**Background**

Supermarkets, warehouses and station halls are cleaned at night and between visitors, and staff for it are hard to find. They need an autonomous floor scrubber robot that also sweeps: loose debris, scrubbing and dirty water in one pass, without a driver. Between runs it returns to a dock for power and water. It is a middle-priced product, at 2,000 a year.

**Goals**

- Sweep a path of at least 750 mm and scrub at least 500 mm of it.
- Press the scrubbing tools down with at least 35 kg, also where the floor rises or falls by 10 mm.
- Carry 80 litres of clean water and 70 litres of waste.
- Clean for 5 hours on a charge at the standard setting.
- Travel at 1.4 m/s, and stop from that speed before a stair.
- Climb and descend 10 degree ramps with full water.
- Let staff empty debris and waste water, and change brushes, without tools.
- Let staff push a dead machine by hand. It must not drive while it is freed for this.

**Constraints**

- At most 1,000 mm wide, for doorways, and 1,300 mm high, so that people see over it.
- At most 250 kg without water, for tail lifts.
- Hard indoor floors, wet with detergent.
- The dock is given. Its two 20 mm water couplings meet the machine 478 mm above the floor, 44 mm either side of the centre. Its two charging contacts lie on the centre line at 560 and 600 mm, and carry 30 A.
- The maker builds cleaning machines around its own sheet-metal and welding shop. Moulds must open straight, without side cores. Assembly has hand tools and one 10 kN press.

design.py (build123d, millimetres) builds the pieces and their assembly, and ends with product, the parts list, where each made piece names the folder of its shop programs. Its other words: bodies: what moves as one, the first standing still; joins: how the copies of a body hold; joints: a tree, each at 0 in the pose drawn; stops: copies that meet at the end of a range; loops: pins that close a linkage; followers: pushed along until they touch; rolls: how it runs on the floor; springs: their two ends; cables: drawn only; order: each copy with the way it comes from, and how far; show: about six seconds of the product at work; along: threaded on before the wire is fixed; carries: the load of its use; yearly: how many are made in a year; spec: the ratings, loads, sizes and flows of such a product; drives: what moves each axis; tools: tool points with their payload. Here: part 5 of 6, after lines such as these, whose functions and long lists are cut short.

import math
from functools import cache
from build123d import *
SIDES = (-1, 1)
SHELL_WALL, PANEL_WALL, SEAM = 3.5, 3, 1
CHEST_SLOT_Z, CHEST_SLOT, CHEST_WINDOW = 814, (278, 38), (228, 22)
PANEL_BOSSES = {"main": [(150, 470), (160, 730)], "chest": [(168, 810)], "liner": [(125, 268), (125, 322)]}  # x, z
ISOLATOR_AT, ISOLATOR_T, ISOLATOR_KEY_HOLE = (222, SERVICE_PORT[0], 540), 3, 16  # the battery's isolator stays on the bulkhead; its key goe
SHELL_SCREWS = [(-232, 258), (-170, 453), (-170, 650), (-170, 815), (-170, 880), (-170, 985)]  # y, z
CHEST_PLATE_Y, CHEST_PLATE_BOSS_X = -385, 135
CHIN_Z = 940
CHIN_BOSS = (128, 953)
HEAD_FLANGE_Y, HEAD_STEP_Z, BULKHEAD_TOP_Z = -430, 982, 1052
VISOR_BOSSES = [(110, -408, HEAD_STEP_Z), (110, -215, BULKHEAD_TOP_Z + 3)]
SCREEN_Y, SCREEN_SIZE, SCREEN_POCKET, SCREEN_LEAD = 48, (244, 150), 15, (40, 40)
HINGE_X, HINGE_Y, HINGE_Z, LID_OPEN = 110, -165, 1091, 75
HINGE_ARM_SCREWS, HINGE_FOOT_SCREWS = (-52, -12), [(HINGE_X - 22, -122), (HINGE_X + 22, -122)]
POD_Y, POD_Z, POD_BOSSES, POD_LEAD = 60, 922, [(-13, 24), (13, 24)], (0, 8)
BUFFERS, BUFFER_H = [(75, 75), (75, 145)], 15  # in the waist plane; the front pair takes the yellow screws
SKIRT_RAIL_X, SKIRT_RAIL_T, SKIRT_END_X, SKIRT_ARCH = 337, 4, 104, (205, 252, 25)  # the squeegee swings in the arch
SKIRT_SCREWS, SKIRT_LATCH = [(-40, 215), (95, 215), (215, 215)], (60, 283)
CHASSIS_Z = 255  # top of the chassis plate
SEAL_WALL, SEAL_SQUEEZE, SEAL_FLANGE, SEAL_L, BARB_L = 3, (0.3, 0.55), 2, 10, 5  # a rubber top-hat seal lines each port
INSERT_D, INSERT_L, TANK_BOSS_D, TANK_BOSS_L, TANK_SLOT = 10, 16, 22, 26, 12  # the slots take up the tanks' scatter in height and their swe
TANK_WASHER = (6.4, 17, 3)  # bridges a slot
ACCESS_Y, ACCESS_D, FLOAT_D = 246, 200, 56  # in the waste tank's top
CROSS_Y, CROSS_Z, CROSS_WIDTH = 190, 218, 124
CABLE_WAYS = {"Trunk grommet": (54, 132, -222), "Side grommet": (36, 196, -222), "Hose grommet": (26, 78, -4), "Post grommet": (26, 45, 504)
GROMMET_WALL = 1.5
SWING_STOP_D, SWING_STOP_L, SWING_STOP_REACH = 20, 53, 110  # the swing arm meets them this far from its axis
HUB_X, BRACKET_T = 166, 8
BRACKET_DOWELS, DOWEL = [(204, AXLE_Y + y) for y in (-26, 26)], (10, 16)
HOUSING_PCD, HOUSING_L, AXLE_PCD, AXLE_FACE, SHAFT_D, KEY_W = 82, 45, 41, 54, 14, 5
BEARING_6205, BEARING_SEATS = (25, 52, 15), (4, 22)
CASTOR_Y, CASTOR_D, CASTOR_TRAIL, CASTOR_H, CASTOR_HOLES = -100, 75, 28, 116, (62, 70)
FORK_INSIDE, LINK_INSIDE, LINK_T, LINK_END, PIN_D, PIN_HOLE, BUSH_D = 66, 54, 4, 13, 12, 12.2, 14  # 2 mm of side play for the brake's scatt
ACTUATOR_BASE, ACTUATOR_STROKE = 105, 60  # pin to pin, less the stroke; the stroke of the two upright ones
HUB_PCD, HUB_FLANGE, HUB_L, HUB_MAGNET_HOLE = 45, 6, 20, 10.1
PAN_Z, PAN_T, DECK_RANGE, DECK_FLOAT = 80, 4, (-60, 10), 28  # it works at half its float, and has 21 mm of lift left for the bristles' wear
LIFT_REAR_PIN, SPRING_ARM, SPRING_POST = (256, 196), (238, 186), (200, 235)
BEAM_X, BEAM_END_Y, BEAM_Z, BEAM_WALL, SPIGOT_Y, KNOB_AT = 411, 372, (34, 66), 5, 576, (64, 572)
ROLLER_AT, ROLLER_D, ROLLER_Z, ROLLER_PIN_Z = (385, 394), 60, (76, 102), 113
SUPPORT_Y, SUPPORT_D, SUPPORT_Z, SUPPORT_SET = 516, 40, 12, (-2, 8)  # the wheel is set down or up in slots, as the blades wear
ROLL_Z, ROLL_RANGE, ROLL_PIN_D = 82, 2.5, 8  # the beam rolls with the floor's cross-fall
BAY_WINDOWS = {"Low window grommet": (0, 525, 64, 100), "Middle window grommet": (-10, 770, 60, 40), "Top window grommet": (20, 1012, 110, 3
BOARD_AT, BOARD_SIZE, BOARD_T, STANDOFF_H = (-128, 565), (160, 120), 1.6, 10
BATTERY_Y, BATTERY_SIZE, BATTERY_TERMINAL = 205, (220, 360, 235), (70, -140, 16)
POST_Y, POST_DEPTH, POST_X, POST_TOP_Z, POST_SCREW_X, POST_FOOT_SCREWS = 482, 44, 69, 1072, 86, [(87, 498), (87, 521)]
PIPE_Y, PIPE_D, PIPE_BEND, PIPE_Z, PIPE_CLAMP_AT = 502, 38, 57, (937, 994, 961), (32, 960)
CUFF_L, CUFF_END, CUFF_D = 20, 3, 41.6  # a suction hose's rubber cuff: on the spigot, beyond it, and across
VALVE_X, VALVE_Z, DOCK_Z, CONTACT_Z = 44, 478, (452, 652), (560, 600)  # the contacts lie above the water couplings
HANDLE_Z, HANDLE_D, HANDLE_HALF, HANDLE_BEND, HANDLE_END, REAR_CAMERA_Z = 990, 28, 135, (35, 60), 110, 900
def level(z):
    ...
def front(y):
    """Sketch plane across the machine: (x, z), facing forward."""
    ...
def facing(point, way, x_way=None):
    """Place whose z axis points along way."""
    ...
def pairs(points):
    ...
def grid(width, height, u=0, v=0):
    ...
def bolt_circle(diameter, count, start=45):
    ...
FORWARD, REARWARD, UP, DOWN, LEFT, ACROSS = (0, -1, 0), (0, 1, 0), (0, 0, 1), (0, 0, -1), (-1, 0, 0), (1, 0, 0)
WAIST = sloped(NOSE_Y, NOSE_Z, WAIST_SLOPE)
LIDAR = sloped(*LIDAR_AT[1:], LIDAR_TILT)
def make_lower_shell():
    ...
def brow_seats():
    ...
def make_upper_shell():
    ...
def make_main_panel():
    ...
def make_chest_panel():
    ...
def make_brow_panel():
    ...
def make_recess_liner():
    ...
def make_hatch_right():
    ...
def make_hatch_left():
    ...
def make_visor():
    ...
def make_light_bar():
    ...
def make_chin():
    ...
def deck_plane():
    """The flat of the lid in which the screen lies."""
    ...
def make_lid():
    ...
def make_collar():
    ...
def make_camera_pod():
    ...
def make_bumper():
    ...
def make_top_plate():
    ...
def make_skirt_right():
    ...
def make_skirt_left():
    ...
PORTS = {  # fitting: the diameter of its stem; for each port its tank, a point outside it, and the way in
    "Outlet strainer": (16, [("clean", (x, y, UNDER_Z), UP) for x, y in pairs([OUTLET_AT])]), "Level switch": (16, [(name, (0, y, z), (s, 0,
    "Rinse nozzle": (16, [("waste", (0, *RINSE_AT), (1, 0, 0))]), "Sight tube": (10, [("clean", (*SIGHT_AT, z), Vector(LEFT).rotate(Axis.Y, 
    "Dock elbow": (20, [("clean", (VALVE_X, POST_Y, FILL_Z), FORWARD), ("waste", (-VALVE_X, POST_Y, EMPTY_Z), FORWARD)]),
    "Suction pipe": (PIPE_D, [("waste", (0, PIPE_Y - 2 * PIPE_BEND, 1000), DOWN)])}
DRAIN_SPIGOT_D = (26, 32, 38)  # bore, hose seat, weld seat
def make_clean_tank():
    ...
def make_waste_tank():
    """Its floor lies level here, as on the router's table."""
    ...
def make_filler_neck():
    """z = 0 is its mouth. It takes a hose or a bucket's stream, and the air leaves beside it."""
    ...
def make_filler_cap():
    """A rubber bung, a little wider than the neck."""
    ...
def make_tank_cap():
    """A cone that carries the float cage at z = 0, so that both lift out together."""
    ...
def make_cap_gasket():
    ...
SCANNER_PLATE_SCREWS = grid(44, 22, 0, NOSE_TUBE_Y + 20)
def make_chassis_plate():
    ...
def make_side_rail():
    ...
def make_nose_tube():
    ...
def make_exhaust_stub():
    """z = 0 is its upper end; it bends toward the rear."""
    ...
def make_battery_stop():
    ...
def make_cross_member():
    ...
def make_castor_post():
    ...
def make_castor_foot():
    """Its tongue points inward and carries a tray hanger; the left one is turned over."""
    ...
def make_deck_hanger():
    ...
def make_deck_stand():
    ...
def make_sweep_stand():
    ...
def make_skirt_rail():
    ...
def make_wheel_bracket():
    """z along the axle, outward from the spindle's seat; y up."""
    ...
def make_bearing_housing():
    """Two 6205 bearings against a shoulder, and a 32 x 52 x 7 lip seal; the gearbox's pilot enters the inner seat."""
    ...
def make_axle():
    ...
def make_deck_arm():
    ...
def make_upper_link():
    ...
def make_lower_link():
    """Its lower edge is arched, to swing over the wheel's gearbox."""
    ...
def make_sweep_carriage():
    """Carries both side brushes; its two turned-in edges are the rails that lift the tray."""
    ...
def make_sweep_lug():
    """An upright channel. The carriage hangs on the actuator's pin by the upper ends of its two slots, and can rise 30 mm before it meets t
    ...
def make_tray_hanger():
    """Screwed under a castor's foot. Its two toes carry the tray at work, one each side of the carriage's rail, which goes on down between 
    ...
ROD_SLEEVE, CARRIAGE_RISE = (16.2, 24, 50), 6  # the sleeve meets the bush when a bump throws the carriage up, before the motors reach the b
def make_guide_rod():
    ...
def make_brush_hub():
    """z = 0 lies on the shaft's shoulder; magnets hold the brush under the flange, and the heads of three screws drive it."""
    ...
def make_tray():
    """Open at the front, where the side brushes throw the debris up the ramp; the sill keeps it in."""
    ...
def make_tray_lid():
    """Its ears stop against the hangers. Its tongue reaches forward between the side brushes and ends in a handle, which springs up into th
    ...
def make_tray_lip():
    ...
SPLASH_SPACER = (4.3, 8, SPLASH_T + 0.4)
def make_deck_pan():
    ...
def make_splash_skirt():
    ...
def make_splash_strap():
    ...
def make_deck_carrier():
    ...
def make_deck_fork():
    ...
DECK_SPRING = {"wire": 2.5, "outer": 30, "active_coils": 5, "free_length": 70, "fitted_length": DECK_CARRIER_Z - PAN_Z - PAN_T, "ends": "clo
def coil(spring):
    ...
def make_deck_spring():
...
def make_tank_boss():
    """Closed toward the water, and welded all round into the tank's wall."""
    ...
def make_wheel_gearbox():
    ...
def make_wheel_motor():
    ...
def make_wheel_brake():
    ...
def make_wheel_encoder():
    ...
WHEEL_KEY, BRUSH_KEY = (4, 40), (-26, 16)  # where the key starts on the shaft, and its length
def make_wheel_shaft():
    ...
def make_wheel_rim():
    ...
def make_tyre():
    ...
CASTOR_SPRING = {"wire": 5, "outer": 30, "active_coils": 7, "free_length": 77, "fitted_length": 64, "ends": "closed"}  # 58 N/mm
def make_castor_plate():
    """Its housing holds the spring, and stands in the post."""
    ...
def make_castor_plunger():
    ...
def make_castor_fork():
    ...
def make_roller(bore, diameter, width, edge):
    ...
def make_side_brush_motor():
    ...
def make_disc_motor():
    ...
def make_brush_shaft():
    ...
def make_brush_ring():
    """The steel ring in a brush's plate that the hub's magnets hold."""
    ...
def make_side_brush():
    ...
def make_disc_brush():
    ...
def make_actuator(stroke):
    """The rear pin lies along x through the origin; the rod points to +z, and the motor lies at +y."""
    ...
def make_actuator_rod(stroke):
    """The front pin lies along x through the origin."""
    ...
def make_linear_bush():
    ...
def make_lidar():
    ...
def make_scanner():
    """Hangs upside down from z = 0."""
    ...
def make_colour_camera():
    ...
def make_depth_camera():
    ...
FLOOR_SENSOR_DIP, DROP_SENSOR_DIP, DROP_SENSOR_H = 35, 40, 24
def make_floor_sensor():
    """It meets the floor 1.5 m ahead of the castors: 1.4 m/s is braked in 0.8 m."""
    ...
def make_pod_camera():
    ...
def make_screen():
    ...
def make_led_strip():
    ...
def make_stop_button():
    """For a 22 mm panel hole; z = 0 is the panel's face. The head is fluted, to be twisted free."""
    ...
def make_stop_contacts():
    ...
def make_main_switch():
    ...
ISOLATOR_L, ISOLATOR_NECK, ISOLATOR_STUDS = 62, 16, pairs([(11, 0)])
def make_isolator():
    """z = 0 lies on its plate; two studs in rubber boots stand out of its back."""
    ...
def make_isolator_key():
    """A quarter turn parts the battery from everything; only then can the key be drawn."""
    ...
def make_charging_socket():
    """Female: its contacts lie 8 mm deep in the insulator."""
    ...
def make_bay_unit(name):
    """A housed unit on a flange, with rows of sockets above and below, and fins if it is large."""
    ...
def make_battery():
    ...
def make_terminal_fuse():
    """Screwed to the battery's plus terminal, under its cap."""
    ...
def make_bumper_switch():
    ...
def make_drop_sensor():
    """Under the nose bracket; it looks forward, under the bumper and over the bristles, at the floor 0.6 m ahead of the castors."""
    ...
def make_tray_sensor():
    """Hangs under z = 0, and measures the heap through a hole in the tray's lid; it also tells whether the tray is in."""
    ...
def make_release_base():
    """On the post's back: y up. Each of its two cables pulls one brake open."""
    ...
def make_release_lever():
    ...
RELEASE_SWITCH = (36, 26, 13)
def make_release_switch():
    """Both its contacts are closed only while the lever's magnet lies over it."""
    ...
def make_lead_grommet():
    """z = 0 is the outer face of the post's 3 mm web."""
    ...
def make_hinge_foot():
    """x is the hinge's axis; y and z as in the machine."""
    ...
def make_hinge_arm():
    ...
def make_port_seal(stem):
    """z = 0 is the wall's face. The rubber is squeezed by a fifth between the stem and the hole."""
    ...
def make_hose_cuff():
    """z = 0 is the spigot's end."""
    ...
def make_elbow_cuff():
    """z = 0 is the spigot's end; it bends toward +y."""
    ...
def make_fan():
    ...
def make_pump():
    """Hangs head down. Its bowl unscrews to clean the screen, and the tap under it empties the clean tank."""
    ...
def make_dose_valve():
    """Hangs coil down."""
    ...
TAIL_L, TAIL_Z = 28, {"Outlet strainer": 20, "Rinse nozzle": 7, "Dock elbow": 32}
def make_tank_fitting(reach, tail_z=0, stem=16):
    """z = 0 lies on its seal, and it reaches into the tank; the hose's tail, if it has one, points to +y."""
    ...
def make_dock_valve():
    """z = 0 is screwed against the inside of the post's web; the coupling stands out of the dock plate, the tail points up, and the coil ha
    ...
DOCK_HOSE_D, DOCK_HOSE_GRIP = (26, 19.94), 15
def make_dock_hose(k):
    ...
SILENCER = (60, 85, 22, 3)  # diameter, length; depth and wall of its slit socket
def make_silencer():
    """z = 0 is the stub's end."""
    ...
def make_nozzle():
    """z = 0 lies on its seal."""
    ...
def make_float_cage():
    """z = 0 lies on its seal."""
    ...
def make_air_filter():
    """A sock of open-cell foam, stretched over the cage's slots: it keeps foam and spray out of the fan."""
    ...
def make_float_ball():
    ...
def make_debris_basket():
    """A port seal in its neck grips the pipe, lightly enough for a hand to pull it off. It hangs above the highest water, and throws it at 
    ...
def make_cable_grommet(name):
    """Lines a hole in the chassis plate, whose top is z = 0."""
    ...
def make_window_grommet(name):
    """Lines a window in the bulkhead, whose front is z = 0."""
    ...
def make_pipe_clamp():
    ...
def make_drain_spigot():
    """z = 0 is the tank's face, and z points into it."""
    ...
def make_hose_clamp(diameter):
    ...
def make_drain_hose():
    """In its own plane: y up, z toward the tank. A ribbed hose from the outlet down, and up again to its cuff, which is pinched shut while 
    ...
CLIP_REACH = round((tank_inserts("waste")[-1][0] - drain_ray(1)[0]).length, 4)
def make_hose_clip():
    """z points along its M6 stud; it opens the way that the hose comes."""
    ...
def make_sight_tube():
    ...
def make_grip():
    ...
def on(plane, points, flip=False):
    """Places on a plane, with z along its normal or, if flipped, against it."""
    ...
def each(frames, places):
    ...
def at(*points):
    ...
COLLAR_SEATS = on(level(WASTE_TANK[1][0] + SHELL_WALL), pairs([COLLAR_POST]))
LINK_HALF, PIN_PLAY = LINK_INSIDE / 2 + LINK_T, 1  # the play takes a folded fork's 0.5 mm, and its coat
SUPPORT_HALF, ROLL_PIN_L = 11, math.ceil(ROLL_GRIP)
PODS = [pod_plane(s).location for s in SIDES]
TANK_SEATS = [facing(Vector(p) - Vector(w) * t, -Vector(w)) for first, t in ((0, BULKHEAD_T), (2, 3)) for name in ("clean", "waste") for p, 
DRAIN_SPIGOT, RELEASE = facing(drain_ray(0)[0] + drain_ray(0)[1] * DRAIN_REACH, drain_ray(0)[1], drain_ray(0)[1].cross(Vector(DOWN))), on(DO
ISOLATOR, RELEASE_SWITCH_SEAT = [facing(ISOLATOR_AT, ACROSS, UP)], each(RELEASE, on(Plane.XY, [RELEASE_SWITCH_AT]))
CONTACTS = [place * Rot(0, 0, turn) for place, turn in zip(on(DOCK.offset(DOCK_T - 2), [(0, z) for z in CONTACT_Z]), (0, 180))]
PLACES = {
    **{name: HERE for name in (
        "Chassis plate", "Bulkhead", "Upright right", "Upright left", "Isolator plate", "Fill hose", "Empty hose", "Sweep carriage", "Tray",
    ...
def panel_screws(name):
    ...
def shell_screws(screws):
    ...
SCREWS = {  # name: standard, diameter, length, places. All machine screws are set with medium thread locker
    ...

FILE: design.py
    "Nose buffer screw": ("ISO7380", 6, 10, on(NOSE_PLANE.offset(-NOSE_T), pairs(BUFFERS), True)),
    "Switch screw": ("ISO4762", 3, 14, each(PLACES["Bumper switch"], on(level(-10), SWITCH_SCREWS, True))),
    "Sensor screw": ("ISO4762", 3, 30, each(PLACES["Drop sensor"], on(level(-DROP_SENSOR_H), DROP_SENSOR_SCREWS, True))),
    "Hidden bumper screw": ("ISO7380", 6, 10, on(WAIST, pairs(BUFFERS[1:]))),
    "Scanner screw": ("ISO7380", 3, 8, on(level(CHASSIS_Z + 3), SCANNER_SCREWS)),
    "Scanner plate screw": ("ISO4762", 5, 10, on(level(CHASSIS_Z + 3), SCANNER_PLATE_SCREWS)),
    "Tank screw": ("ISO7380", 6, 16, each(TANK_SEATS[:4], at((0, 0, TANK_WASHER[2])))),
    "Post tank screw": ("ISO7380", 6, 16, each(TANK_SEATS[4:], at((0, 0, TANK_WASHER[2])))),
    "Collar screw": ("ISO7380", 6, 16, each(COLLAR_SEATS, at((0, 0, 1.6)))),
    "Post screw": ("ISO4762", 8, 16, on(level(POST_FOOT_Z), pairs(POST_FOOT_SCREWS))),
    "Clamp screw": ("ISO7380", 6, 12, on(DOCK, on_dock([PIPE_CLAMP_AT]))),
    "Dock screw": ("ISO7380", 4, 20, on(DOCK.offset(DOCK_T), on_dock(DOCK_SCREWS))),
    "Dock valve screw": ("ISO7380", 4, 10, on(DOCK, on_dock(DOCK_VALVE_SCREWS))),
    "Terminal screw": ("ISO7380", 5, 12, each(CONTACTS, at((TERMINAL_X, 0, 3)))),
    "Release switch screw": ("ISO7380", 4, 16, each(RELEASE_SWITCH_SEAT, on(level(RELEASE_SWITCH[2]), RELEASE_SWITCH_SCREWS))),
    "Release screw": ("ISO4762", 4, 8, each(RELEASE, on(level(4), RELEASE_HOLES))),
    "Contact screw": ("ISO7380", 4, 10, on(DOCK.offset(DOCK_T + 1), on_dock(CONTACT_SCREWS))),
    "Camera screw": ("ISO7380", 3, 8, on(front(HEAD_FLANGE_Y + 3), camera_screws(CHIN_CAMERAS, CHIN_Z), True) + on(front(CHEST_PLATE_Y + 2), camera_screws(CHEST_CAMERAS, CHEST_SLOT_Z), True)
                     + on(front(POST_BACK - 3), camera_screws({"Colour camera": [VALVE_X]}, REAR_CAMERA_Z))),
    "Lidar screw": ("ISO4762", 4, 16, on(LIDAR.offset(-LIDAR_BASE - LIDAR_SEAT_T - 3), LIDAR_SCREWS, True)),
    "Visor screw": ("TAPPING", 4.2, 16, [facing((x, y, z - 3), DOWN) for x, y, z in pairs(VISOR_BOSSES)]),
    "Chin screw": ("TAPPING", 4.2, 16, on(front(HEAD_FLANGE_Y + 3), pairs([CHIN_BOSS]), True)),
    "Head screw": ("ISO4762", 4, 8, on(level(BULKHEAD_TOP_Z + 3), HEAD_TAIL_SCREWS)),
    "Panel screw": ("TAPPING", 4.2, 16, [place for name in PANEL_BOSSES for place in panel_screws(name)]),
    "Chest plate screw": ("TAPPING", 4.2, 16, on(front(CHEST_PLATE_Y + 2), pairs([(CHEST_PLATE_BOSS_X, CHEST_SLOT_Z)]), True)),
    "Brow screw": ("TAPPING", 2.9, 13, [facing(p, FORWARD) for p in brow_seats()]),
    "Lower shell screw": ("ISO7380", 4, 8, shell_screws(SHELL_SCREWS[:4])),
    "Upper shell screw": ("ISO7380", 4, 8, shell_screws(SHELL_SCREWS[4:])),
    "Pod screw": ("TAPPING", 4.2, 16, each(PODS, on(level(-SHELL_WALL), POD_BOSSES, True))),
    "Hinge screw": ("ISO4762", 4, 12, on(level(BULKHEAD_TOP_Z + SHELL_WALL + 4), pairs(HINGE_FOOT_SCREWS))),
    "Lid screw": ("ISO7380", 4, 8, on(deck_plane().offset(-SCREEN_POCKET), [(s * HINGE_X, v) for s in SIDES for v in HINGE_ARM_SCREWS])),
    "Skirt screw": ("ISO7380", 4, 8, [facing((s * (SKIRT_RAIL_X + SHELL_WALL), y, z), (s, 0, 0)) for s in SIDES for y, z in SKIRT_SCREWS]),
}
PLACES.update({name: screw[3] for name, screw in SCREWS.items()})


def placed(name, piece):
    return [place * piece for place in PLACES[name]]


def screws(name):
    return placed(name, make_screw(*SCREWS[name][:3]))


if __name__ == "__main__":
    assembly = Compound(children=[
        *placed("Chassis plate", make_chassis_plate()),  # Chassis plate
        *placed("Bulkhead", make_bulkhead()),  # Bulkhead
        *placed("Upright right", make_upright_right()),  # Upright right
        *placed("Upright left", make_upright_left()),  # Upright left
        *placed("Isolator plate", make_isolator_plate()),  # Isolator plate
        *placed("Sweep carriage", make_sweep_carriage()),  # Sweep carriage
        *placed("Tray", make_tray()),  # Tray
        *placed("Tray lid", make_tray_lid()),  # Tray lid
        *placed("Deck pan", make_deck_pan()),  # Deck pan
        *placed("Deck carrier", make_deck_carrier()),  # Deck carrier
        *placed("Swing web", make_swing_web()),  # Swing web
        *placed("Squeegee plate", make_squeegee_plate()),  # Squeegee plate
        *placed("Squeegee beam", make_squeegee_beam()),  # Squeegee beam
        *placed("Front blade", make_front_blade()),  # Front blade
        *placed("Rear blade", make_rear_blade()),  # Rear blade
        *placed("Front strap", make_front_strap()),  # Front strap
        *placed("Rear strap", make_rear_strap()),  # Rear strap
        *placed("Head bracket", make_head_bracket()),  # Head bracket
        *placed("Chest plate", make_chest_plate()),  # Chest plate
        *placed("Scanner plate", make_scanner_plate()),  # Scanner plate
        *placed("Nose bracket", make_nose_bracket()),  # Nose bracket
        *placed("Fan shelf", make_fan_shelf()),  # Fan shelf
        *placed("Rear post", make_rear_post()),  # Rear post
        *placed("Post foot", make_post_foot()),  # Post foot
        *placed("Post cap", make_post_cap()),  # Post cap
        *placed("Handlebar", make_handlebar()),  # Handlebar
        *placed("Suction pipe", make_suction_pipe()),  # Suction pipe
        *placed("Clean tank", make_clean_tank()),  # Clean tank
        *placed("Waste tank", make_waste_tank()),  # Waste tank
        *placed("Lower shell", make_lower_shell()),  # Lower shell
        *placed("Upper shell", make_upper_shell()),  # Upper shell
        *placed("Main panel", make_main_panel()),  # Main panel
        *placed("Chest panel", make_chest_panel()),  # Chest panel
        *placed("Brow panel", make_brow_panel()),  # Brow panel
        *placed("Recess liner", make_recess_liner()),  # Recess liner
        *placed("Hatch right", make_hatch_right()),  # Hatch right
        *placed("Hatch left", make_hatch_left()),  # Hatch left
        *placed("Visor", make_visor()),  # Visor
        *placed("Chin", make_chin()),  # Chin
        *placed("Lid", make_lid()),  # Lid
        *placed("Collar", make_collar()),  # Collar
        *placed("Bumper", make_bumper()),  # Bumper
        *placed("Skirt right", make_skirt_right()),  # Skirt right
        *placed("Skirt left", make_skirt_left()),  # Skirt left
        *placed("Side rail", make_side_rail()),  # Side rail
        *placed("Nose tube", make_nose_tube()),  # Nose tube
        *placed("Cross member", make_cross_member()),  # Cross member
        *placed("Castor post", make_castor_post()),  # Castor post
        *placed("Castor foot", make_castor_foot()),  # Castor foot
        *placed("Deck hanger", make_deck_hanger()),  # Deck hanger
        *placed("Deck stand", make_deck_stand()),  # Deck stand
        *placed("Sweep stand", make_sweep_stand()),  # Sweep stand
        *placed("Skirt rail", make_skirt_rail()),  # Skirt rail
        *placed("Trunk grommet", make_cable_grommet("Trunk grommet")),  # Trunk grommet
        *placed("Side grommet", make_cable_grommet("Side grommet")),  # Side grommet
        *placed("Hose grommet", make_cable_grommet("Hose grommet")),  # Hose grommet
        *placed("Post grommet", make_cable_grommet("Post grommet")),  # Post grommet
        *placed("Exhaust stub", make_exhaust_stub()),  # Exhaust stub
        *placed("Silencer", make_silencer()),  # Silencer
        *placed("Silencer clamp", make_hose_clamp(PIPE_D + 2 * SILENCER[3] - 0.08)),  # Silencer clamp
        *placed("Weld nut", make_weld_nut()),  # Weld nut
        *placed("Cable saddle", make_cable_saddle()),  # Cable saddle
        *placed("Lead clip", make_lead_clip()),  # Lead clip
        *placed("Swing stop", sleeve(8.4, SWING_STOP_D, SWING_STOP_L)),  # Swing stop
        *placed("Battery stop", make_battery_stop()),  # Battery stop
        *placed("Bracket dowel", make_dowel()),  # Bracket dowel
        *placed("Wheel bracket", make_wheel_bracket()),  # Wheel bracket
        *placed("Wheel gearbox", make_wheel_gearbox()),  # Wheel gearbox
        *placed("Wheel motor", make_wheel_motor()),  # Wheel motor
        *placed("Wheel brake", make_wheel_brake()),  # Wheel brake
        *placed("Wheel encoder", make_wheel_encoder()),  # Wheel encoder
        *placed("Wheel shaft", make_wheel_shaft()),  # Wheel shaft
        *placed("Wheel rim", make_wheel_rim()),  # Wheel rim
        *placed("Tyre", make_tyre()),  # Tyre
        *placed("Hub cap", make_hub_cap()),  # Hub cap
        *placed("Wheel key", make_key(WHEEL_KEY[1])),  # Wheel key
        *placed("Bearing housing", make_bearing_housing()),  # Bearing housing
        *placed("Axle", make_axle()),  # Axle
        *placed("Bearing inner ring", make_bearing_ring(BEARING_6205[0], 33.6)),  # Bearing inner ring
        *placed("Bearing outer ring", make_bearing_ring(34.2, BEARING_6205[1])),  # Bearing outer ring
        *placed("Shaft seal", sleeve(32, 52, 7)),  # Shaft seal
        *placed("Circlip", make_circlip()),  # Circlip
        *placed("Lock washer", sleeve(6.4, 10, 0.7)),  # Lock washer
        *placed("Castor plate", make_castor_plate()),  # Castor plate
        *placed("Castor plunger", make_castor_plunger()),  # Castor plunger
        *placed("Castor spring", coil(CASTOR_SPRING)),  # Castor spring
        *placed("Castor fork", make_castor_fork()),  # Castor fork
        *placed("Castor wheel", make_roller(12.1, CASTOR_D, 33, 14)),  # Castor wheel
        *placed("Deck arm", make_deck_arm()),  # Deck arm
        *placed("Upper link", make_upper_link()),  # Upper link
        *placed("Lower link", make_lower_link()),  # Lower link
        *placed("Long pin", make_clevis_pin(PIN_D, 2 * FORK_HALF + PIN_PLAY, 9)),  # Long pin
        *placed("Short pin", make_clevis_pin(PIN_D, 2 * LINK_HALF + PIN_PLAY, 9)),  # Short pin
        *placed("Pin clip", make_e_clip(9)),  # Pin clip
        *placed("Link bush", make_link_bush()),  # Link bush
        *placed("Pin sleeve", make_pin_sleeve()),  # Pin sleeve
        *placed("Lift actuator", make_actuator(ACTUATOR_STROKE)),  # Lift actuator
        *placed("Lift actuator rod", make_actuator_rod(ACTUATOR_STROKE)),  # Lift actuator rod
        *placed("Squeegee actuator", make_actuator(25)),  # Squeegee actuator
        *placed("Squeegee actuator rod", make_actuator_rod(25)),  # Squeegee actuator rod
        *placed("Sweep lug", make_sweep_lug()),  # Sweep lug
        *placed("Guide rod", make_guide_rod()),  # Guide rod
        *placed("Linear bush", make_linear_bush()),  # Linear bush
        *placed("Side brush motor", make_side_brush_motor()),  # Side brush motor
        *placed("Side brush shaft", make_brush_shaft()),  # Side brush shaft
        *placed("Disc motor", make_disc_motor()),  # Disc motor
        *placed("Disc shaft", make_brush_shaft()),  # Disc shaft
        *placed("Brush key", make_key(BRUSH_KEY[1])),  # Brush key
        *placed("Brush hub", make_brush_hub()),  # Brush hub
        *placed("Hub washer", sleeve(6.4, 24, 1.6)),  # Hub washer
        *placed("Side brush", make_side_brush()),  # Side brush
        *placed("Side brush ring", make_brush_ring()),  # Side brush ring
        *placed("Disc brush", make_disc_brush()),  # Disc brush
        *placed("Disc brush ring", make_brush_ring()),  # Disc brush ring
        *placed("Hub magnet", sleeve(0, 10, HUB_FLANGE)),  # Hub magnet
        *placed("Tray lip", make_tray_lip()),  # Tray lip
        *placed("Tray hanger", make_tray_hanger()),  # Tray hanger
        *placed("Tray sensor", make_tray_sensor()),  # Tray sensor
        *placed("Rod sleeve", sleeve(*ROD_SLEEVE)),  # Rod sleeve
        *placed("Skirt spacer", sleeve(*SPLASH_SPACER)),  # Skirt spacer
        *placed("Splash skirt", make_splash_skirt()),  # Splash skirt
        *placed("Splash strap", make_splash_strap()),  # Splash strap
        *placed("Deck fork", make_deck_fork()),  # Deck fork
        *placed("Deck spring", make_deck_spring()),  # Deck spring
        *placed("Stop sleeve", sleeve(9.92, 22, DECK_SPRING["fitted_length"] - DECK_FLOAT)),  # Stop sleeve
        *placed("Deck guide", make_shoulder_screw()),  # Deck guide
        *placed("Guide nut", make_guide_nut()),  # Guide nut
        *placed("Nozzle seal", make_port_seal(10)),  # Nozzle seal
        *placed("Nozzle", make_nozzle()),  # Nozzle
        *placed("Swing cheek", make_swing_cheek()),  # Swing cheek
        *placed("Squeegee fork", make_squeegee_fork()),  # Squeegee fork
        *placed("Fork bridge", make_fork_bridge()),  # Fork bridge
        *placed("Pitch bolt", make_eye_bolt()),  # Pitch bolt
        *placed("Pitch nut", make_guide_nut()),  # Pitch nut
        *placed("Roll lug", make_roll_lug()),  # Roll lug
        *placed("Roll pin", make_clevis_pin(ROLL_PIN_D, ROLL_PIN_L, 6)),  # Roll pin
        *placed("Roll clip", make_e_clip(6)),  # Roll clip
        *placed("Support lug", make_support_lug()),  # Support lug
        *placed("Support wheel", make_roller(12.1, SUPPORT_D, 2 * SUPPORT_HALF - 1, 2)),  # Support wheel
        *placed("Support sleeve", sleeve(8.2, 12, 2 * SUPPORT_HALF)),  # Support sleeve
        *placed("Support nut", make_guide_nut()),  # Support nut
        *placed("Blade thumb screw", make_thumb_screw(4, 10, 6)),  # Blade thumb screw
        *placed("Star knob", make_star_knob()),  # Star knob
        *placed("Roller stud", make_roller_stud()),  # Roller stud
        *placed("Guide roller", make_roller(10.05, ROLLER_D, ROLLER_Z[1] - ROLLER_Z[0], 8)),  # Guide roller
        *placed("Roller clip", make_e_clip(8)),  # Roller clip
        *placed("Swing spring", make_swing_spring()),  # Swing spring
        *placed("Arm anchor", make_spring_anchor(SPRING_ENDS[1][0].X - FORK_HALF)),  # Arm anchor
        *placed("Chassis anchor", make_spring_anchor(CROSS_Z - SPRING_ARM[1])),  # Chassis anchor
        *placed("Computer", make_bay_unit("Computer")),  # Computer
        *placed("Traction drive", make_bay_unit("Traction drive")),  # Traction drive
        *placed("Brush drive", make_bay_unit("Brush drive")),  # Brush drive
        *placed("Converter", make_bay_unit("Converter")),  # Converter
        *placed("Contactor", make_bay_unit("Contactor")),  # Contactor
        *placed("Main fuse", make_bay_unit("Main fuse")),  # Main fuse
        *placed("Router", make_bay_unit("Router")),  # Router
        *placed("Safety relay", make_bay_unit("Safety relay")),  # Safety relay
        *placed("Control board", make_control_board()),  # Control board
        *placed("Standoff", make_standoff()),  # Standoff
        *placed("Battery", make_battery()),  # Battery
        *placed("Battery strap", make_battery_strap()),  # Battery strap
        *placed("Battery pad", make_battery_pad()),  # Battery pad
        *placed("Terminal fuse", make_terminal_fuse()),  # Terminal fuse
        *placed("Low window grommet", make_window_grommet("Low window grommet")),  # Low window grommet
        *placed("Middle window grommet", make_window_grommet("Middle window grommet")),  # Middle window grommet
        *placed("Top window grommet", make_window_grommet("Top window grommet")),  # Top window grommet
        *placed("Lidar", make_lidar()),  # Lidar
        *placed("Lidar seat", make_lidar_seat()),  # Lidar seat
        *placed("Scanner", make_scanner()),  # Scanner
        *placed("Colour camera", make_colour_camera()),  # Colour camera
        *placed("Depth camera", make_depth_camera()),  # Depth camera
        *placed("Camera pod", make_camera_pod()),  # Camera pod
        *placed("Pod camera", make_pod_camera()),  # Pod camera
        *placed("Light bar", make_light_bar()),  # Light bar
        *placed("LED strip", make_led_strip()),  # LED strip
        *placed("Screen", make_screen()),  # Screen
        *placed("Stop button", make_stop_button()),  # Stop button
        *placed("Stop contacts", make_stop_contacts()),  # Stop contacts
        *placed("Charging socket", make_charging_socket()),  # Charging socket
        *placed("Main switch", make_main_switch()),  # Main switch
        *placed("Isolator", make_isolator()),  # Isolator
        *placed("Isolator key", make_isolator_key()),  # Isolator key
        *placed("Panel nut", sleeve(22, 29, 5)),  # Panel nut
        *placed("Bumper switch", make_bumper_switch()),  # Bumper switch
        *placed("Drop sensor", make_drop_sensor()),  # Drop sensor
        *placed("Floor sensor", make_floor_sensor()),  # Floor sensor
        *placed("Release base", make_release_base()),  # Release base
        *placed("Release lever", make_release_lever()),  # Release lever
        *placed("Release switch", make_release_switch()),  # Release switch
        *placed("Release magnet", sleeve(0, 10, 3)),  # Release magnet
        *placed("Lead grommet", make_lead_grommet()),  # Lead grommet
        *placed("Dock plate", make_dock_plate()),  # Dock plate
        *placed("Dock contact", make_dock_contact()),  # Dock contact
        *placed("Cable lug", make_cable_lug()),  # Cable lug
        *placed("Terminal washer", sleeve(5.3, 9, 0.6)),  # Terminal washer
        *placed("Terminal nut", make_terminal_nut()),  # Terminal nut
        *placed("Collar washer", sleeve(6.4, 18, 1.6)),  # Collar washer
        *placed("Top plate", make_top_plate()),  # Top plate
        *placed("Buffer", make_buffer()),  # Buffer
        *placed("Bumper screw", make_thumb_screw(6, 16, 4)),  # Bumper screw
        *placed("Skirt latch", make_thumb_screw(4, 8, 10)),  # Skirt latch
        *placed("Hatch magnet", sleeve(0, 6, 3)),  # Hatch magnet
        *placed("Hatch strike", sleeve(0, 6, 10)),  # Hatch strike
        *placed("Hinge foot", make_hinge_foot()),  # Hinge foot
        *placed("Hinge arm", make_hinge_arm()),  # Hinge arm
        *placed("Grip", make_grip()),  # Grip
        *placed("Tank insert", make_tank_insert()),  # Tank insert
        *placed("Tank boss", make_tank_boss()),  # Tank boss
        *placed("Tank washer", sleeve(*TANK_WASHER)),  # Tank washer
        *placed("Filler neck", make_filler_neck()),  # Filler neck
        *placed("Filler cap", make_filler_cap()),  # Filler cap

        *placed("Outlet strainer seal", make_port_seal(PORTS["Outlet strainer"][0])),  # Outlet strainer seal
        *placed("Level switch seal", make_port_seal(PORTS["Level switch"][0])),  # Level switch seal
        *placed("Rinse nozzle seal", make_port_seal(PORTS["Rinse nozzle"][0])),  # Rinse nozzle seal
        *placed("Sight tube seal", make_port_seal(PORTS["Sight tube"][0])),  # Sight tube seal
        *placed("Dock elbow seal", make_port_seal(PORTS["Dock elbow"][0])),  # Dock elbow seal
        *placed("Float cage seal", make_port_seal(FLOAT_D)),  # Float cage seal
        *placed("Suction pipe seal", make_port_seal(PORTS["Suction pipe"][0])),  # Suction pipe seal
        *placed("Outlet strainer", make_tank_fitting(18, TAIL_Z["Outlet strainer"])),  # Outlet strainer
        *placed("Level switch", make_tank_fitting(50)),  # Level switch
        *placed("Hose cuff", make_hose_cuff()),  # Hose cuff
        *placed("Elbow cuff", make_elbow_cuff()),  # Elbow cuff
        *placed("Rinse nozzle", make_tank_fitting(25, TAIL_Z["Rinse nozzle"])),  # Rinse nozzle
        *placed("Dock elbow", make_tank_fitting(18, TAIL_Z["Dock elbow"], PORTS["Dock elbow"][0])),  # Dock elbow
        *placed("Dock valve", make_dock_valve()),  # Dock valve
        *placed("Fill hose", make_dock_hose(0)),  # Fill hose
        *placed("Empty hose", make_dock_hose(1)),  # Empty hose
        *placed("Dock hose clamp", make_hose_clamp(DOCK_HOSE_D[0] - 0.08)),  # Dock hose clamp
        *placed("Cuff clamp", make_hose_clamp(CUFF_D - 0.08)),  # Cuff clamp
        *placed("Sight tube", make_sight_tube()),  # Sight tube
        *placed("Tank cap", make_tank_cap()),  # Tank cap
        *placed("Cap gasket", make_cap_gasket()),  # Cap gasket
        *placed("Float cage", make_float_cage()),  # Float cage
        *placed("Float ball", make_float_ball()),  # Float ball
        *placed("Air filter", make_air_filter()),  # Air filter
        *placed("Debris basket", make_debris_basket()),  # Debris basket
        *placed("Basket seal", make_port_seal(PIPE_D)),  # Basket seal
        *placed("Pipe clamp", make_pipe_clamp()),  # Pipe clamp
        *placed("Drain hose", make_drain_hose()),  # Drain hose
        *placed("Drain spigot", make_drain_spigot()),  # Drain spigot
        *placed("Drain clamp", make_hose_clamp(DRAIN_SPIGOT_D[2] - 0.6)),  # Drain clamp
        *placed("Hose clip", make_hose_clip()),  # Hose clip
        *placed("Fan", make_fan()),  # Fan
        *placed("Pump", make_pump()),  # Pump
        *placed("Dose valve", make_dose_valve()),  # Dose valve
        *screws("Bracket screw"),  # Bracket screw
        *screws("Gearbox screw"),  # Gearbox screw
        *screws("Wheel screw"),  # Wheel screw
        *screws("Castor screw"),  # Castor screw
        *screws("Spindle screw"),  # Spindle screw
        *screws("Swing arm screw"),  # Swing arm screw
        *screws("Bush screw"),  # Bush screw
        *screws("Rod screw"),  # Rod screw
        *screws("Side motor screw"),  # Side motor screw
        *screws("Disc motor screw"),  # Disc motor screw
        *screws("Hub screw"),  # Hub screw
        *screws("Lug screw"),  # Lug screw
        *screws("Saddle screw"),  # Saddle screw
        *screws("Splash screw"),  # Splash screw
        *screws("Blade screw"),  # Blade screw
        *screws("Support screw"),  # Support screw
        *screws("Swing stop screw"),  # Swing stop screw
        *screws("Tray screw"),  # Tray screw
        *screws("Hanger screw"),  # Hanger screw
        *screws("Tray sensor screw"),  # Tray sensor screw
        *screws("Bulkhead screw"),  # Bulkhead screw
        *screws("Unit screw"),  # Unit screw
        *screws("Board screw"),  # Board screw
        *screws("Battery screw"),  # Battery screw
        *screws("Pump screw"),  # Pump screw
        *screws("Valve screw"),  # Valve screw
        *screws("Shelf screw"),  # Shelf screw
        *screws("Fan screw"),  # Fan screw
        *screws("Fan buffer screw"),  # Fan buffer screw
        *screws("Nose buffer screw"),  # Nose buffer screw
        *screws("Switch screw"),  # Switch screw
        *screws("Sensor screw"),  # Sensor screw
        *screws("Hidden bumper screw"),  # Hidden bumper screw
        *screws("Scanner screw"),  # Scanner screw
        *screws("Scanner plate screw"),  # Scanner plate screw
        *screws("Tank screw"),  # Tank screw
        *screws("Post tank screw"),  # Post tank screw
        *screws("Collar screw"),  # Collar screw
        *screws("Post screw"),  # Post screw
        *screws("Clamp screw"),  # Clamp screw
        *screws("Dock screw"),  # Dock screw
        *screws("Dock valve screw"),  # Dock valve screw
        *screws("Terminal screw"),  # Terminal screw
        *screws("Release switch screw"),  # Release switch screw
        *screws("Release screw"),  # Release screw
        *screws("Contact screw"),  # Contact screw
        *screws("Camera screw"),  # Camera screw
        *screws("Lidar screw"),  # Lidar screw
        *screws("Visor screw"),  # Visor screw
        *screws("Chin screw"),  # Chin screw
        *screws("Head screw"),  # Head screw
        *screws("Panel screw"),  # Panel screw
        *screws("Chest plate screw"),  # Chest plate screw
        *screws("Brow screw"),  # Brow screw
        *screws("Lower shell screw"),  # Lower shell screw
        *screws("Upper shell screw"),  # Upper shell screw
        *screws("Pod screw"),  # Pod screw
        *screws("Hinge screw"),  # Hinge screw
        *screws("Lid screw"),  # Lid screw
        *screws("Skirt screw"),  # Skirt screw
    ])


# ---------------------------------------------------------------- pieces

FRAME_PAINT, GREY, BLACK, YELLOW = "#1c1c1e paint", "#8d949b plastic", "#202022 plastic", "#e9df1c plastic"
CHASSIS = ["Chassis plate", "Side rail", "Nose tube", "Cross member", "Castor post", "Castor foot", "Deck hanger", "Nose bracket", "Deck stand", "Sweep stand", "Exhaust stub", "Skirt rail", "Battery stop"]
MADE = [  # material, finish, pieces
    ("mild steel S235", FRAME_PAINT, [
        *CHASSIS, "Bulkhead", "Upright right", "Upright left", "Isolator plate", "Tray hanger", "Wheel bracket", "Deck arm", "Deck carrier", "Deck fork", "Sweep carriage", "Sweep lug", "Swing web", "Swing cheek", "Upper link", "Lower link",
        "Squeegee plate", "Squeegee fork", "Fork bridge", "Roll lug", "Support lug", "Tray lid", "Head bracket", "Chest plate", "Scanner plate", "Battery strap", "Fan shelf", "Rear post", "Post foot", "Post cap", "Handlebar"]),
    ("stainless steel 304", "stainless steel", ["Deck pan", "Splash strap", "Front strap", "Rear strap", "Suction pipe", "Deck spring", "Swing spring"]),
    ("stainless steel 303", "stainless steel", ["Axle", "Guide rod", "Brush hub"]), ("stainless steel 303", "blackened steel", ["Roller stud"]),
    ("aluminium 6061-T6", "aluminium", ["Bearing housing", "Lidar seat"]), ("aluminium A380", FRAME_PAINT, ["Squeegee beam"]),
    ("ABS", GREY, ["Lower shell", "Upper shell", "Hatch right", "Hatch left", "Bumper"]), ("ABS", "#72777c plastic", ["Collar", "Skirt right", "Skirt left", "Top plate"]),
    ("ABS", BLACK, ["Main panel", "Chest panel", "Brow panel", "Visor", "Chin", "Lid", "Tray", "Tank cap"]), ("ABS", "#333335 plastic", ["Recess liner", "Camera pod"]),
    ("rubber EPDM", "#e9df1c rubber", ["Filler cap"]), ("PC", "white plastic", ["Light bar"]), ("HDPE", "#48494c plastic", ["Clean tank", "Waste tank", "Filler neck"]),
    ("rubber NR", "#3f78b5 rubber", ["Front blade", "Rear blade"]), ("rubber EPDM", "black rubber", ["Splash skirt", "Tray lip"]), ("foam", "black rubber", ["Cap gasket", "Battery pad"]),
    ("acetal (POM)", BLACK, ["Dock plate"]), ("copper", "nickel", ["Dock contact"]), ("FR4", "green", ["Control board"])]


def tapped(d, points, z0, z1, male=False):
    return [{"male": male, "d": d, "pitch": PITCH[d], "from": [u, v, z0], "to": [u, v, z1]} for u, v in points]


def stud(d, z0, z1):
    return tapped(d, [(0, 0)], z0, z1, True)


def camera_threads(name):
    return tapped(3, camera_screws({name: [0]}, 0), 0, 7)


WHEEL_DRIVE = "brushless planetary gear motor 24 V 500 W, 20:1, 134 rpm, with spring-applied brake and encoder"
SIDE_DRIVE = "brushless worm gear motor 24 V 60 W, 25:1, 120 rpm, with Hall sensors and shaft seal"
DISC_DRIVE = "brushless right-angle gear motor 24 V 300 W, 15:1, 200 rpm, with Hall sensors and shaft seal"
ACTUATOR = "self-locking linear actuator 24 V 40 W, 1500 N, stroke {} mm, with end switches and potentiometer"
DRIVE_WHEEL, CASTOR, HINGE = "polyurethane drive wheel 200 x 56, dished rim", "spring-loaded swivel castor 75 mm, polyurethane, 200 kg, preload 750 N, 58 N/mm over 10 mm", "cranked torque hinge 9 N m"
PUSHER = ACTUATOR.format(25) + "; it only pushes, and its rod slides out freely"
SIDE_BRUSH, DISC_BRUSH = "conical side brush 475 mm, nylon bristles, with steel ring", "scrubbing disc brush 12 inch, nylon bristles, with steel ring"
BEARING = "deep groove ball bearing 6205-2RS 25 x 52 x 15"
STOP, FLOAT = "emergency stop button 22 mm, 2 NC contacts 24 V 6 A", "float shut-off cage with ball, 38 mm"
BOSS, BRAKE_RELEASE = "weld-in HDPE boss 22 x 26 with blind M6 brass insert", "brake release lever for two Bowden cables, latching over centre"
PLATED, ALLOY, RUBBER, NYLON = ("steel", "zinc steel"), ("aluminium", "aluminium"), ("rubber", "black rubber"), ("PA6", BLACK)
BRIGHT, DARK_METAL, BRASS, POLYETHYLENE = ("stainless steel 304", "stainless steel"), ("aluminium", FRAME_PAINT), ("brass", "brass"), ("HDPE", "#48494c plastic")
HOSE_CLAMP = ("worm-drive hose clamp DIN 3017 32-50 x 9", BRIGHT, 18)
UNITS = {  # name: what is bought, material and finish, grams, threads
    "Wheel gearbox": (WHEEL_DRIVE, PLATED, 2100, tapped(8, bolt_circle(HOUSING_PCD, 4), -BRACKET_T, -BRACKET_T - 13)), "Wheel motor": (WHEEL_DRIVE, DARK_METAL, 1900),
    "Wheel brake": (WHEEL_DRIVE, PLATED, 650), "Wheel encoder": (WHEEL_DRIVE, NYLON, 80), "Wheel shaft": (WHEEL_DRIVE, PLATED, 110),
    "Bearing inner ring": (BEARING, ("steel", "steel"), 45), "Bearing outer ring": (BEARING, ("steel", "steel"), 85), "Lock washer": ("serrated safety washer 6.4 x 10 x 0.7", PLATED, 0.3),
    "Weld nut": ("square weld nut DIN 928 M8", PLATED, 7, tapped(8, [(0, 0)], 0, 6.5)), "Cable saddle": ("cable saddle 54 x 10", NYLON, 3), "Lead clip": ("two-hole steel cable clip 18 x 6.5", PLATED, 5), "Hose cuff": ("hose cuff 38 mm EPDM", RUBBER, 9),
    "Elbow cuff": ("angled hose cuff 38 mm, 45 degrees, EPDM", RUBBER, 42),
    **{f"{name} seal": (f"top-hat port seal {d} x {d + 2 * SEAL_WALL} EPDM", RUBBER, round(d / 7)) for name, (d, *_) in {**PORTS, "Nozzle": (10,), "Basket": (PIPE_D,), "Float cage": (FLOAT_D,)}.items()},
    **{name: (f"cable grommet {d} x {d + GROMMET_WALL * 2:g} EPDM", RUBBER, 4) for name, (d, _, _) in CABLE_WAYS.items()},
    **{name: (f"edge grommet {width} x {height} for 4 mm sheet, EPDM", RUBBER, 6) for name, (_, _, width, height) in BAY_WINDOWS.items()},
    "Silencer": ("exhaust silencer for 38 mm tube, foam-lined", NYLON, 60), "Swing stop": ("steel spacer sleeve 8.4 x 20 x 53", PLATED, 108), "Tank washer": ("thick washer DIN 7349 M6", BRIGHT, 5),
    "Collar washer": ("large washer ISO 7093 M6", BRIGHT, 3), "Hub cap": ("blanking plug for a 24 mm hole, EPDM", RUBBER, 3), "Skirt spacer": ("nylon spacer sleeve 4.3 x 8 x 3.4", NYLON, 0.2),
    "Wheel rim": (DRIVE_WHEEL, DARK_METAL, 650), "Tyre": (DRIVE_WHEEL, RUBBER, 900), "Shaft seal": ("shaft seal DIN 3760 32 x 52 x 7 NBR", RUBBER, 14),
    "Wheel key": ("parallel key DIN 6885 A 5 x 5 x 40", PLATED, 8), "Brush key": ("parallel key DIN 6885 A 5 x 5 x 16", PLATED, 3), "Circlip": ("circlip DIN 471 25 x 1.2", PLATED, 2),
    "Castor plate": (CASTOR, PLATED, 700), "Castor plunger": (CASTOR, PLATED, 380), "Castor spring": (CASTOR, PLATED, 110), "Castor fork": (CASTOR, PLATED, 380), "Castor wheel": (CASTOR, RUBBER, 260),
    "Long pin": ("grooved clevis pin 12 x 76", BRIGHT, 77), "Short pin": ("grooved clevis pin 12 x 64", PLATED, 66), "Roll pin": ("grooved clevis pin 8 x 52", BRIGHT, 24),
    "Pitch bolt": ("eye bolt DIN 444 B M8 x 35", BRIGHT, 24, stud(8, 35, 11)), "Support sleeve": ("spacer sleeve 8.2 x 12 x 22", BRIGHT, 10), "Blade thumb screw": ("thumb screw M4 x 10", BRIGHT, 9, stud(4, 0, -10)),
    "Link bush": ("flanged polymer plain bush 12 x 14 x 9", NYLON, 1), "Pin sleeve": ("polymer collar bush 12 x 14 x 8, collar 18 x 16.5", NYLON, 3), "Stop sleeve": ("nylon spacer sleeve 10 x 22 x 28", NYLON, 10),
    "Lift actuator": (ACTUATOR.format(ACTUATOR_STROKE), ALLOY, 760), "Lift actuator rod": (ACTUATOR.format(ACTUATOR_STROKE), BRIGHT, 160),
    "Squeegee actuator": (PUSHER, ALLOY, 700), "Squeegee actuator rod": (PUSHER, BRIGHT, 120),
    "Linear bush": ("flanged polymer-lined plain bearing 16 x 28 x 70", ALLOY, 90), "Rod sleeve": ("nylon spacer sleeve {} x {} x {}".format(*ROD_SLEEVE), NYLON, 14),
    "Side brush motor": (SIDE_DRIVE, DARK_METAL, 1400, tapped(5, grid(54, 54), 0, 12)), "Side brush shaft": (SIDE_DRIVE, PLATED, 70, tapped(6, [(0, 0)], -27.5, -12.5)),
    "Disc motor": (DISC_DRIVE, DARK_METAL, 4600, tapped(6, grid(72, 72), 0, 12)), "Disc shaft": (DISC_DRIVE, PLATED, 70, tapped(6, [(0, 0)], -27.5, -12.5)),
    "Side brush": (SIDE_BRUSH, NYLON, 720), "Side brush ring": (SIDE_BRUSH, PLATED, 30), "Disc brush": (DISC_BRUSH, NYLON, 1170), "Disc brush ring": (DISC_BRUSH, PLATED, 30),
    "Hub washer": ("large washer 6.4 x 24 x 1.6", BRIGHT, 5), "Deck guide": ("short-thread shoulder screw 10 x 60, M8 x 10", BRIGHT, 50, stud(8, -60, -70)),
    "Nozzle": ("barbed water nozzle with 8 mm tail", NYLON, 3), "Support wheel": ("polyurethane wheel 40 x 21, bore 12", RUBBER, 30), "Guide roller": ("polyurethane guide roller 60 x 26, bore 10", RUBBER, 80),
    "Star knob": ("star knob screw 40 mm M8 x 16", ("PA6", YELLOW), 30, stud(8, 0, -16)), "Arm anchor": ("spring anchor M4 x 13", BRIGHT, 5, stud(4, 0, -4)),
    "Chassis anchor": ("spring anchor M4 x 32", BRIGHT, 8, stud(4, 0, -4)),
    "Computer": ("fanless navigation computer 12 V 45 W, with CAN, Ethernet, USB and inertial unit", DARK_METAL, 2200),
    "Traction drive": ("dual brushless motor controller 24 V, 2 x 25 A, 60 A peak, CAN, with brake outputs, safe torque-off and two forward-inhibit inputs", ALLOY, 750),
    "Brush drive": ("four-channel brushless motor controller 24 V, 4 x 15 A, 30 A peak, CAN", ALLOY, 750), "Converter": ("DC-DC converter 24 V to 12 V 150 W, fused", ALLOY, 380),
    "Contactor": ("DC contactor 24 V coil, 150 A, with mirror contact and four fused outputs", NYLON, 520), "Main fuse": ("fuse box 32 V with 125 A link, three branch fuses and two charging diodes", NYLON, 160),
    "Safety relay": ("safety relay 24 V 3 W, two channels, with enable input, monitored reset, four force-guided NO contacts 6 A and two status outputs", ("PA6", YELLOW), 190), "Terminal fuse": ("battery terminal fuse M8, 200 A 58 V, with cap", NYLON, 60, stud(8, 0, -10)),
    "Router": ("Wi-Fi and LTE router with Ethernet switch 12 V 6 W", DARK_METAL, 280),
    "Battery": ("lithium iron phosphate battery 25.6 V 120 Ah, with protection board and thermistors", ("steel", FRAME_PAINT), 30000,
                tapped(8, [BATTERY_TERMINAL[:2]], BATTERY_SIZE[2] + BATTERY_TERMINAL[2], BATTERY_SIZE[2] + BATTERY_TERMINAL[2] - 14)),
    "Standoff": ("hexagon standoff M3 x 10, male-female", BRASS, 2, stud(3, 0, -5) + tapped(3, [(0, 0)], STANDOFF_H, 3)),
    "Lidar": ("3D dome lidar 12 V 7 W, Ethernet", DARK_METAL, 265, tapped(4, LIDAR_SCREWS, 0, 9)), "Scanner": ("2D laser scanner 12 V 3 W, Ethernet", NYLON, 170, tapped(3, grid(44, 30), 0, -8)),
    "Colour camera": ("colour camera 5 V 1 W, USB", NYLON, 25, camera_threads("Colour camera")), "Depth camera": ("depth camera 5 V 3 W, USB", DARK_METAL, 75, camera_threads("Depth camera")),
    "Pod camera": ("depth camera module 5 V 2 W, USB", NYLON, 15), "LED strip": ("LED strip 24 V 3 W", ("PC", "white plastic"), 6), "Screen": ("touch screen 10 inch 12 V 8 W", ("glass", BLACK), 620),
    "Stop button": (STOP, ("PA6", "#e01818 plastic"), 35, stud(22, 0, -14)), "Stop contacts": (STOP, NYLON, 35), "Panel nut": ("panel nut M22 x 1.5", NYLON, 2, tapped(22, [(0, 0)], 0, 5)),
    "Main switch": ("key switch 22 mm, 24 V 16 A", NYLON, 45, stud(22, 0, -14)), "Charging socket": ("charging socket 22 mm, 3 recessed female contacts, 30 V 30 A", NYLON, 40, stud(22, 0, -14)),
    "Isolator": ("battery isolator switch 22 mm, 48 V 200 A, with two M8 studs in boots", NYLON, 170, stud(22, ISOLATOR_T, ISOLATOR_NECK)), "Isolator key": ("red key for a battery isolator switch", ("PA6", "#e01818 plastic"), 8),
    "Release switch": ("magnetic safety switch 24 V 0.4 A, two contacts, IP67", NYLON, 25), "Lead grommet": ("cable grommet 10 x 13 EPDM", RUBBER, 1), "Tray sensor": ("infrared distance sensor 24 V 0.5 W, with switching output", NYLON, 15),
    "Cable lug": ("crimp ring lug 6 mm2 M5, angled, tinned, with insulation grip", ("copper", "tin"), 2), "Terminal washer": ("serrated safety washer 5.3 x 9 x 0.6", BRIGHT, 0.2),
    "Bumper switch": ("sealed plunger switch 24 V 1 A, 2 NC, 10 mm overtravel", NYLON, 12), "Drop sensor": ("infrared drop sensor 24 V 0.5 W", NYLON, 16),
    "Floor sensor": ("time-of-flight floor sensor 24 V 1 W, 4 m, with switching output", NYLON, 22, camera_threads("Floor sensor")), "Release base": (BRAKE_RELEASE, DARK_METAL, 150), "Release lever": (BRAKE_RELEASE, ("PA6", YELLOW), 30),
    "Buffer": ("rubber buffer 20 x 15, tapped M6 at both ends", RUBBER, 14, tapped(6, [(0, 0)], 0, 7) + tapped(6, [(0, 0)], BUFFER_H, BUFFER_H - 7)),
    "Bumper screw": ("thumb screw M6 x 16", ("steel", YELLOW), 5, stud(6, 0, -16)), "Skirt latch": ("thumb screw M4 x 8", ("steel", YELLOW), 4, stud(4, 0, -8)),
    "Hinge foot": (HINGE, PLATED, 95), "Hinge arm": (HINGE, PLATED, 170), "Grip": ("handlebar grip 28 x 100", RUBBER, 35),
    "Tank insert": (BOSS, BRASS, 10, tapped(6, [(0, 0)], 0, INSERT_L - 2)), "Tank boss": (BOSS, POLYETHYLENE, 8), "Drain spigot": ("weld-in HDPE hose spigot 32 mm", POLYETHYLENE, 12),
    "Drain clamp": HOSE_CLAMP, "Silencer clamp": HOSE_CLAMP, "Cuff clamp": HOSE_CLAMP, "Dock hose clamp": ("worm-drive hose clamp DIN 3017 20-32 x 9", BRIGHT, 14),
    "Fill hose": ("water hose 20 x 26 EPDM, 70 long", RUBBER, 18), "Empty hose": ("water hose 20 x 26 EPDM, 129 long", RUBBER, 33), "Air filter": ("open-cell foam filter sock 56 x 90", ("foam", "black rubber"), 5),
    "Dock elbow": ("barbed tank elbow with 20 mm tail", NYLON, 20), "Outlet strainer": ("barbed tank outlet with strainer and 10 mm tail", NYLON, 18),
    "Level switch": ("float level switch 24 V 0.5 A", NYLON, 22), "Rinse nozzle": ("barbed tank rinse nozzle with 0.3 bar check valve and 10 mm tail", NYLON, 12), "Dock valve": ("solenoid valve 24 V 8 W with dock coupling", NYLON, 260, tapped(4, VALVE_HOLES, 0, -10)),
    "Sight tube": ("level sight tube with elbows", ("PC", "#3a3a3c plastic"), 14), "Float cage": (FLOAT, NYLON, 70), "Float ball": (FLOAT, ("PP", "white plastic"), 9),
    "Debris basket": ("debris strainer basket for 38 mm pipe", NYLON, 45),
    "Pipe clamp": ("pipe clip 38 mm with M6 nut", NYLON, 16, [{"male": False, "d": 6, "pitch": 1, "from": [PIPE_CLAMP_AT[0], POST_BACK - 3 - PIPE_Y, 0], "to": [PIPE_CLAMP_AT[0], 9, 0]}]),
    "Drain hose": ("ribbed drain hose 38 mm with pinch cuff and screw cap", RUBBER, 300), "Hose clip": ("hose clip 36 mm with M6 stud", NYLON, 10, stud(6, CLIP_REACH, CLIP_REACH + 9)),
    "Fan": ("brushless suction fan 24 V 400 W, 14 kPa, with its own controller", DARK_METAL, 2400), "Pump": ("diaphragm pump 24 V 20 W, with strainer bowl and drain tap", NYLON, 540), "Dose valve": ("solenoid valve 24 V 6 W, one inlet and two outlets", NYLON, 190)}
STANDARD = {
    "Pin clip": "DIN6799 9", "Roller clip": "DIN6799 8", "Roll clip": "DIN6799 6", "Bracket dowel": "ISO2338 {}x{}".format(*DOWEL), "Pitch nut": "ISO4035 M8", "Support nut": "ISO4035 M8",
    "Guide nut": "ISO4035 M8", "Hub magnet": "MAGNET 10x6", "Release magnet": "MAGNET 10x3", "Terminal nut": "ISO4032 M5", "Hatch magnet": "MAGNET 6x3", "Hatch strike": "ISO2338 6x10",
    **{name: f"{standard} {'' if standard == 'TAPPING' else 'M'}{d}x{length}" for name, (standard, d, length, _) in SCREWS.items()}}


def piece_list():
    pieces = {name: {"folder": name.lower().replace(" ", "_"), "material": material, "finish": finish} for material, finish, names in MADE for name in names}
    pieces.update({name: {"bought": bought} for name, bought in STANDARD.items()})
    for name, (bought, (material, finish), grams, *threads) in UNITS.items():
        pieces[name] = {"bought": bought, "material": material, "finish": finish, "grams": grams, **({"threads": threads[0]} if threads else {})}
    under = deck_plane().offset(-SCREEN_POCKET - PANEL_WALL)
    pieces["Hinge arm"]["threads"] = [{"male": False, "d": 4, "pitch": PITCH[4], "from": xyz(under.from_local_coords((0, v))), "to": xyz(under.from_local_coords((0, v, -5)))} for v in HINGE_ARM_SCREWS]
    pieces["Roller stud"]["threads"] = stud(8, -STUD_RELIEF[1], -STUD_THREAD)
    pieces["Squeegee beam"]["threads"] = tapped(8, pairs([ROLLER_AT]), BEAM_Z[1], BEAM_Z[1] - 5 - BEAM_PAD)
    pieces["Float ball"]["rattles"] = True
    for name in ("Brow screw", "Lower shell screw", "Upper shell screw", "Skirt screw", "Blade screw", "Splash screw"):
        pieces[name]["finish"] = "blackened steel"
    return pieces


def xyz(point):
    return [round(v, 4) + 0 for v in point]


def every(*names):
    return [f"{name}-{k + 1}" for name in names for k in range(len(PLACES[name]))]


def nth(name, *numbers):
    return [f"{name}-{k}" for k in numbers]


def share(k, count, *names):
    """The copies that belong to the k-th of count like units."""
    return [copy for name in names for size in [len(PLACES[name]) // count] for copy in every(name)[(k - 1) * size:k * size]]


def place_of(copy):
    name, _, number = copy.rpartition("-")
    return PLACES[name][int(number) - 1]


def way_of(copy, local=UP):
    return (place_of(copy) * Pos(*local)).position - place_of(copy).position


# ---------------------------------------------------------------- bodies, joins and joints

HANDS = {1: "left", 2: "right"}  # as seen from the front
PINS = every("Long pin", "Short pin")


def pinned(*numbers):
    return [PINS[k - 1] for k in numbers] + nth("Pin clip", *numbers)


def sleeves(*eyes):
    """Eyes 1 to 3 are those of the actuators' cases, 4 to 6 those of their rods."""
    return [copy for k in eyes for copy in share(k, 6, "Pin sleeve")]


def bushes(*pivots):
    return [copy for k in pivots for copy in share(k, 8, "Link bush")]


def turning(k):
    return share(k, 3, "Axle", "Bearing inner ring", "Circlip")


def hub(k):
    return share(k, 4, "Brush key", "Brush hub", "Hub washer", "Hub screw", "Lug screw", "Hub magnet")


BODIES = {
    "frame": ["Chassis plate-1"], "brake release": every("Release lever", "Release magnet"), "isolator key": every("Isolator key"),
    **{f"{hand} wheel": turning(k) + share(k, 2, "Wheel shaft", "Wheel key", "Wheel rim", "Tyre", "Wheel screw", "Hub cap") for k, hand in HANDS.items()},
    **{f"{hand} {body}": nth(name, k) for k, hand in HANDS.items() for body, name in (
        ("castor plunger", "Castor plunger"), ("castor", "Castor fork"), ("castor wheel", "Castor wheel"), ("roller", "Guide roller"), ("splash skirt", "Splash skirt"))},
    "sweep carriage": every("Sweep carriage", "Sweep lug", "Guide rod", "Rod sleeve", "Rod screw", "Side brush motor", "Side motor screw"), "tray": every("Tray", "Tray lid", "Tray screw", "Tray lip"),
    "sweep actuator": ["Lift actuator-1", *sleeves(1)], "sweep rod": ["Lift actuator rod-1", *sleeves(4), *pinned(12)],
    **{f"{hand} side brush": hub(k) + share(k, 2, "Side brush shaft", "Side brush", "Side brush ring") for k, hand in HANDS.items()},
    "deck actuator": ["Lift actuator-2", *sleeves(2)], "deck rod": ["Lift actuator rod-2", *sleeves(5)],
    "upper deck arm": ["Deck arm-1", *bushes(1, 3), *pinned(13)], "lower deck arm": ["Deck arm-2", *bushes(2, 4)],
    "deck carrier": every("Deck carrier", "Deck fork") + pinned(3, 4),
    "deck": every("Deck pan", "Disc motor", "Disc motor screw", "Skirt spacer", "Splash strap", "Splash screw", "Nozzle", "Nozzle seal", "Deck guide", "Guide nut", "Stop sleeve", "Deck spring"),
    **{f"{hand} disc": hub(k + 2) + share(k, 2, "Disc shaft", "Disc brush", "Disc brush ring") for k, hand in HANDS.items()},
    "swing arm": every("Swing web", "Swing cheek", "Swing arm screw", "Arm anchor") + turning(3) + pinned(5, 6, 11),
    "squeegee actuator": every("Squeegee actuator") + sleeves(3), "squeegee rod": every("Squeegee actuator rod") + sleeves(6),
    "upper link": ["Upper link-1", *bushes(5, 7), *pinned(14)], "lower link": ["Lower link-1", *bushes(6, 8)],
    "squeegee fork": every("Squeegee fork", "Fork bridge", "Pitch bolt", "Pitch nut") + pinned(7, 8),
    "squeegee": every("Squeegee plate", "Roll lug", "Roll pin", "Roll clip", "Support lug", "Support sleeve", "Support screw", "Support nut", "Squeegee beam", "Front blade", "Rear blade", "Front strap", "Rear strap",
                      "Blade screw", "Blade thumb screw", "Star knob", "Roller stud", "Roller clip") + ["Hose cuff-1", "Cuff clamp-1"],
    "support wheel": every("Support wheel"), "lid": every("Lid", "Screen", "Hinge arm", "Lid screw", "Stop button", "Stop contacts") + ["Panel nut-3"],
    **{f"{hand} hatch": [f"Hatch {hand}-1", *share(k, 2, "Hatch magnet")] for k, hand in HANDS.items()}}


def joined(how, firsts, seconds):
    """Each of firsts with its share of seconds."""
    return [[copy, seconds[k * len(seconds) // len(firsts)], how] for k, copy in enumerate(firsts)]


def paired(how, *names):
    return [join for first, second in names for join in joined(how, every(first), every(second))]


def seals(tank_name):
    return [f"{fitting} seal-{k + 1}" for fitting, (_, ports) in PORTS.items() for k, port in enumerate(ports) if port[0] == tank_name]


BOSSES = {name: [f"Tank boss-{k}" for k in numbers] for name, numbers in (("clean", range(1, 5)), ("waste", range(5, 12)))}
DOCK_HOSES = every("Fill hose", "Empty hose")
JOINS = [
    *joined("weld", every("Side rail", "Nose tube", "Cross member", "Castor post", "Deck hanger", "Deck stand", "Sweep stand", "Exhaust stub", "Skirt rail", "Battery stop"), every("Chassis plate")),
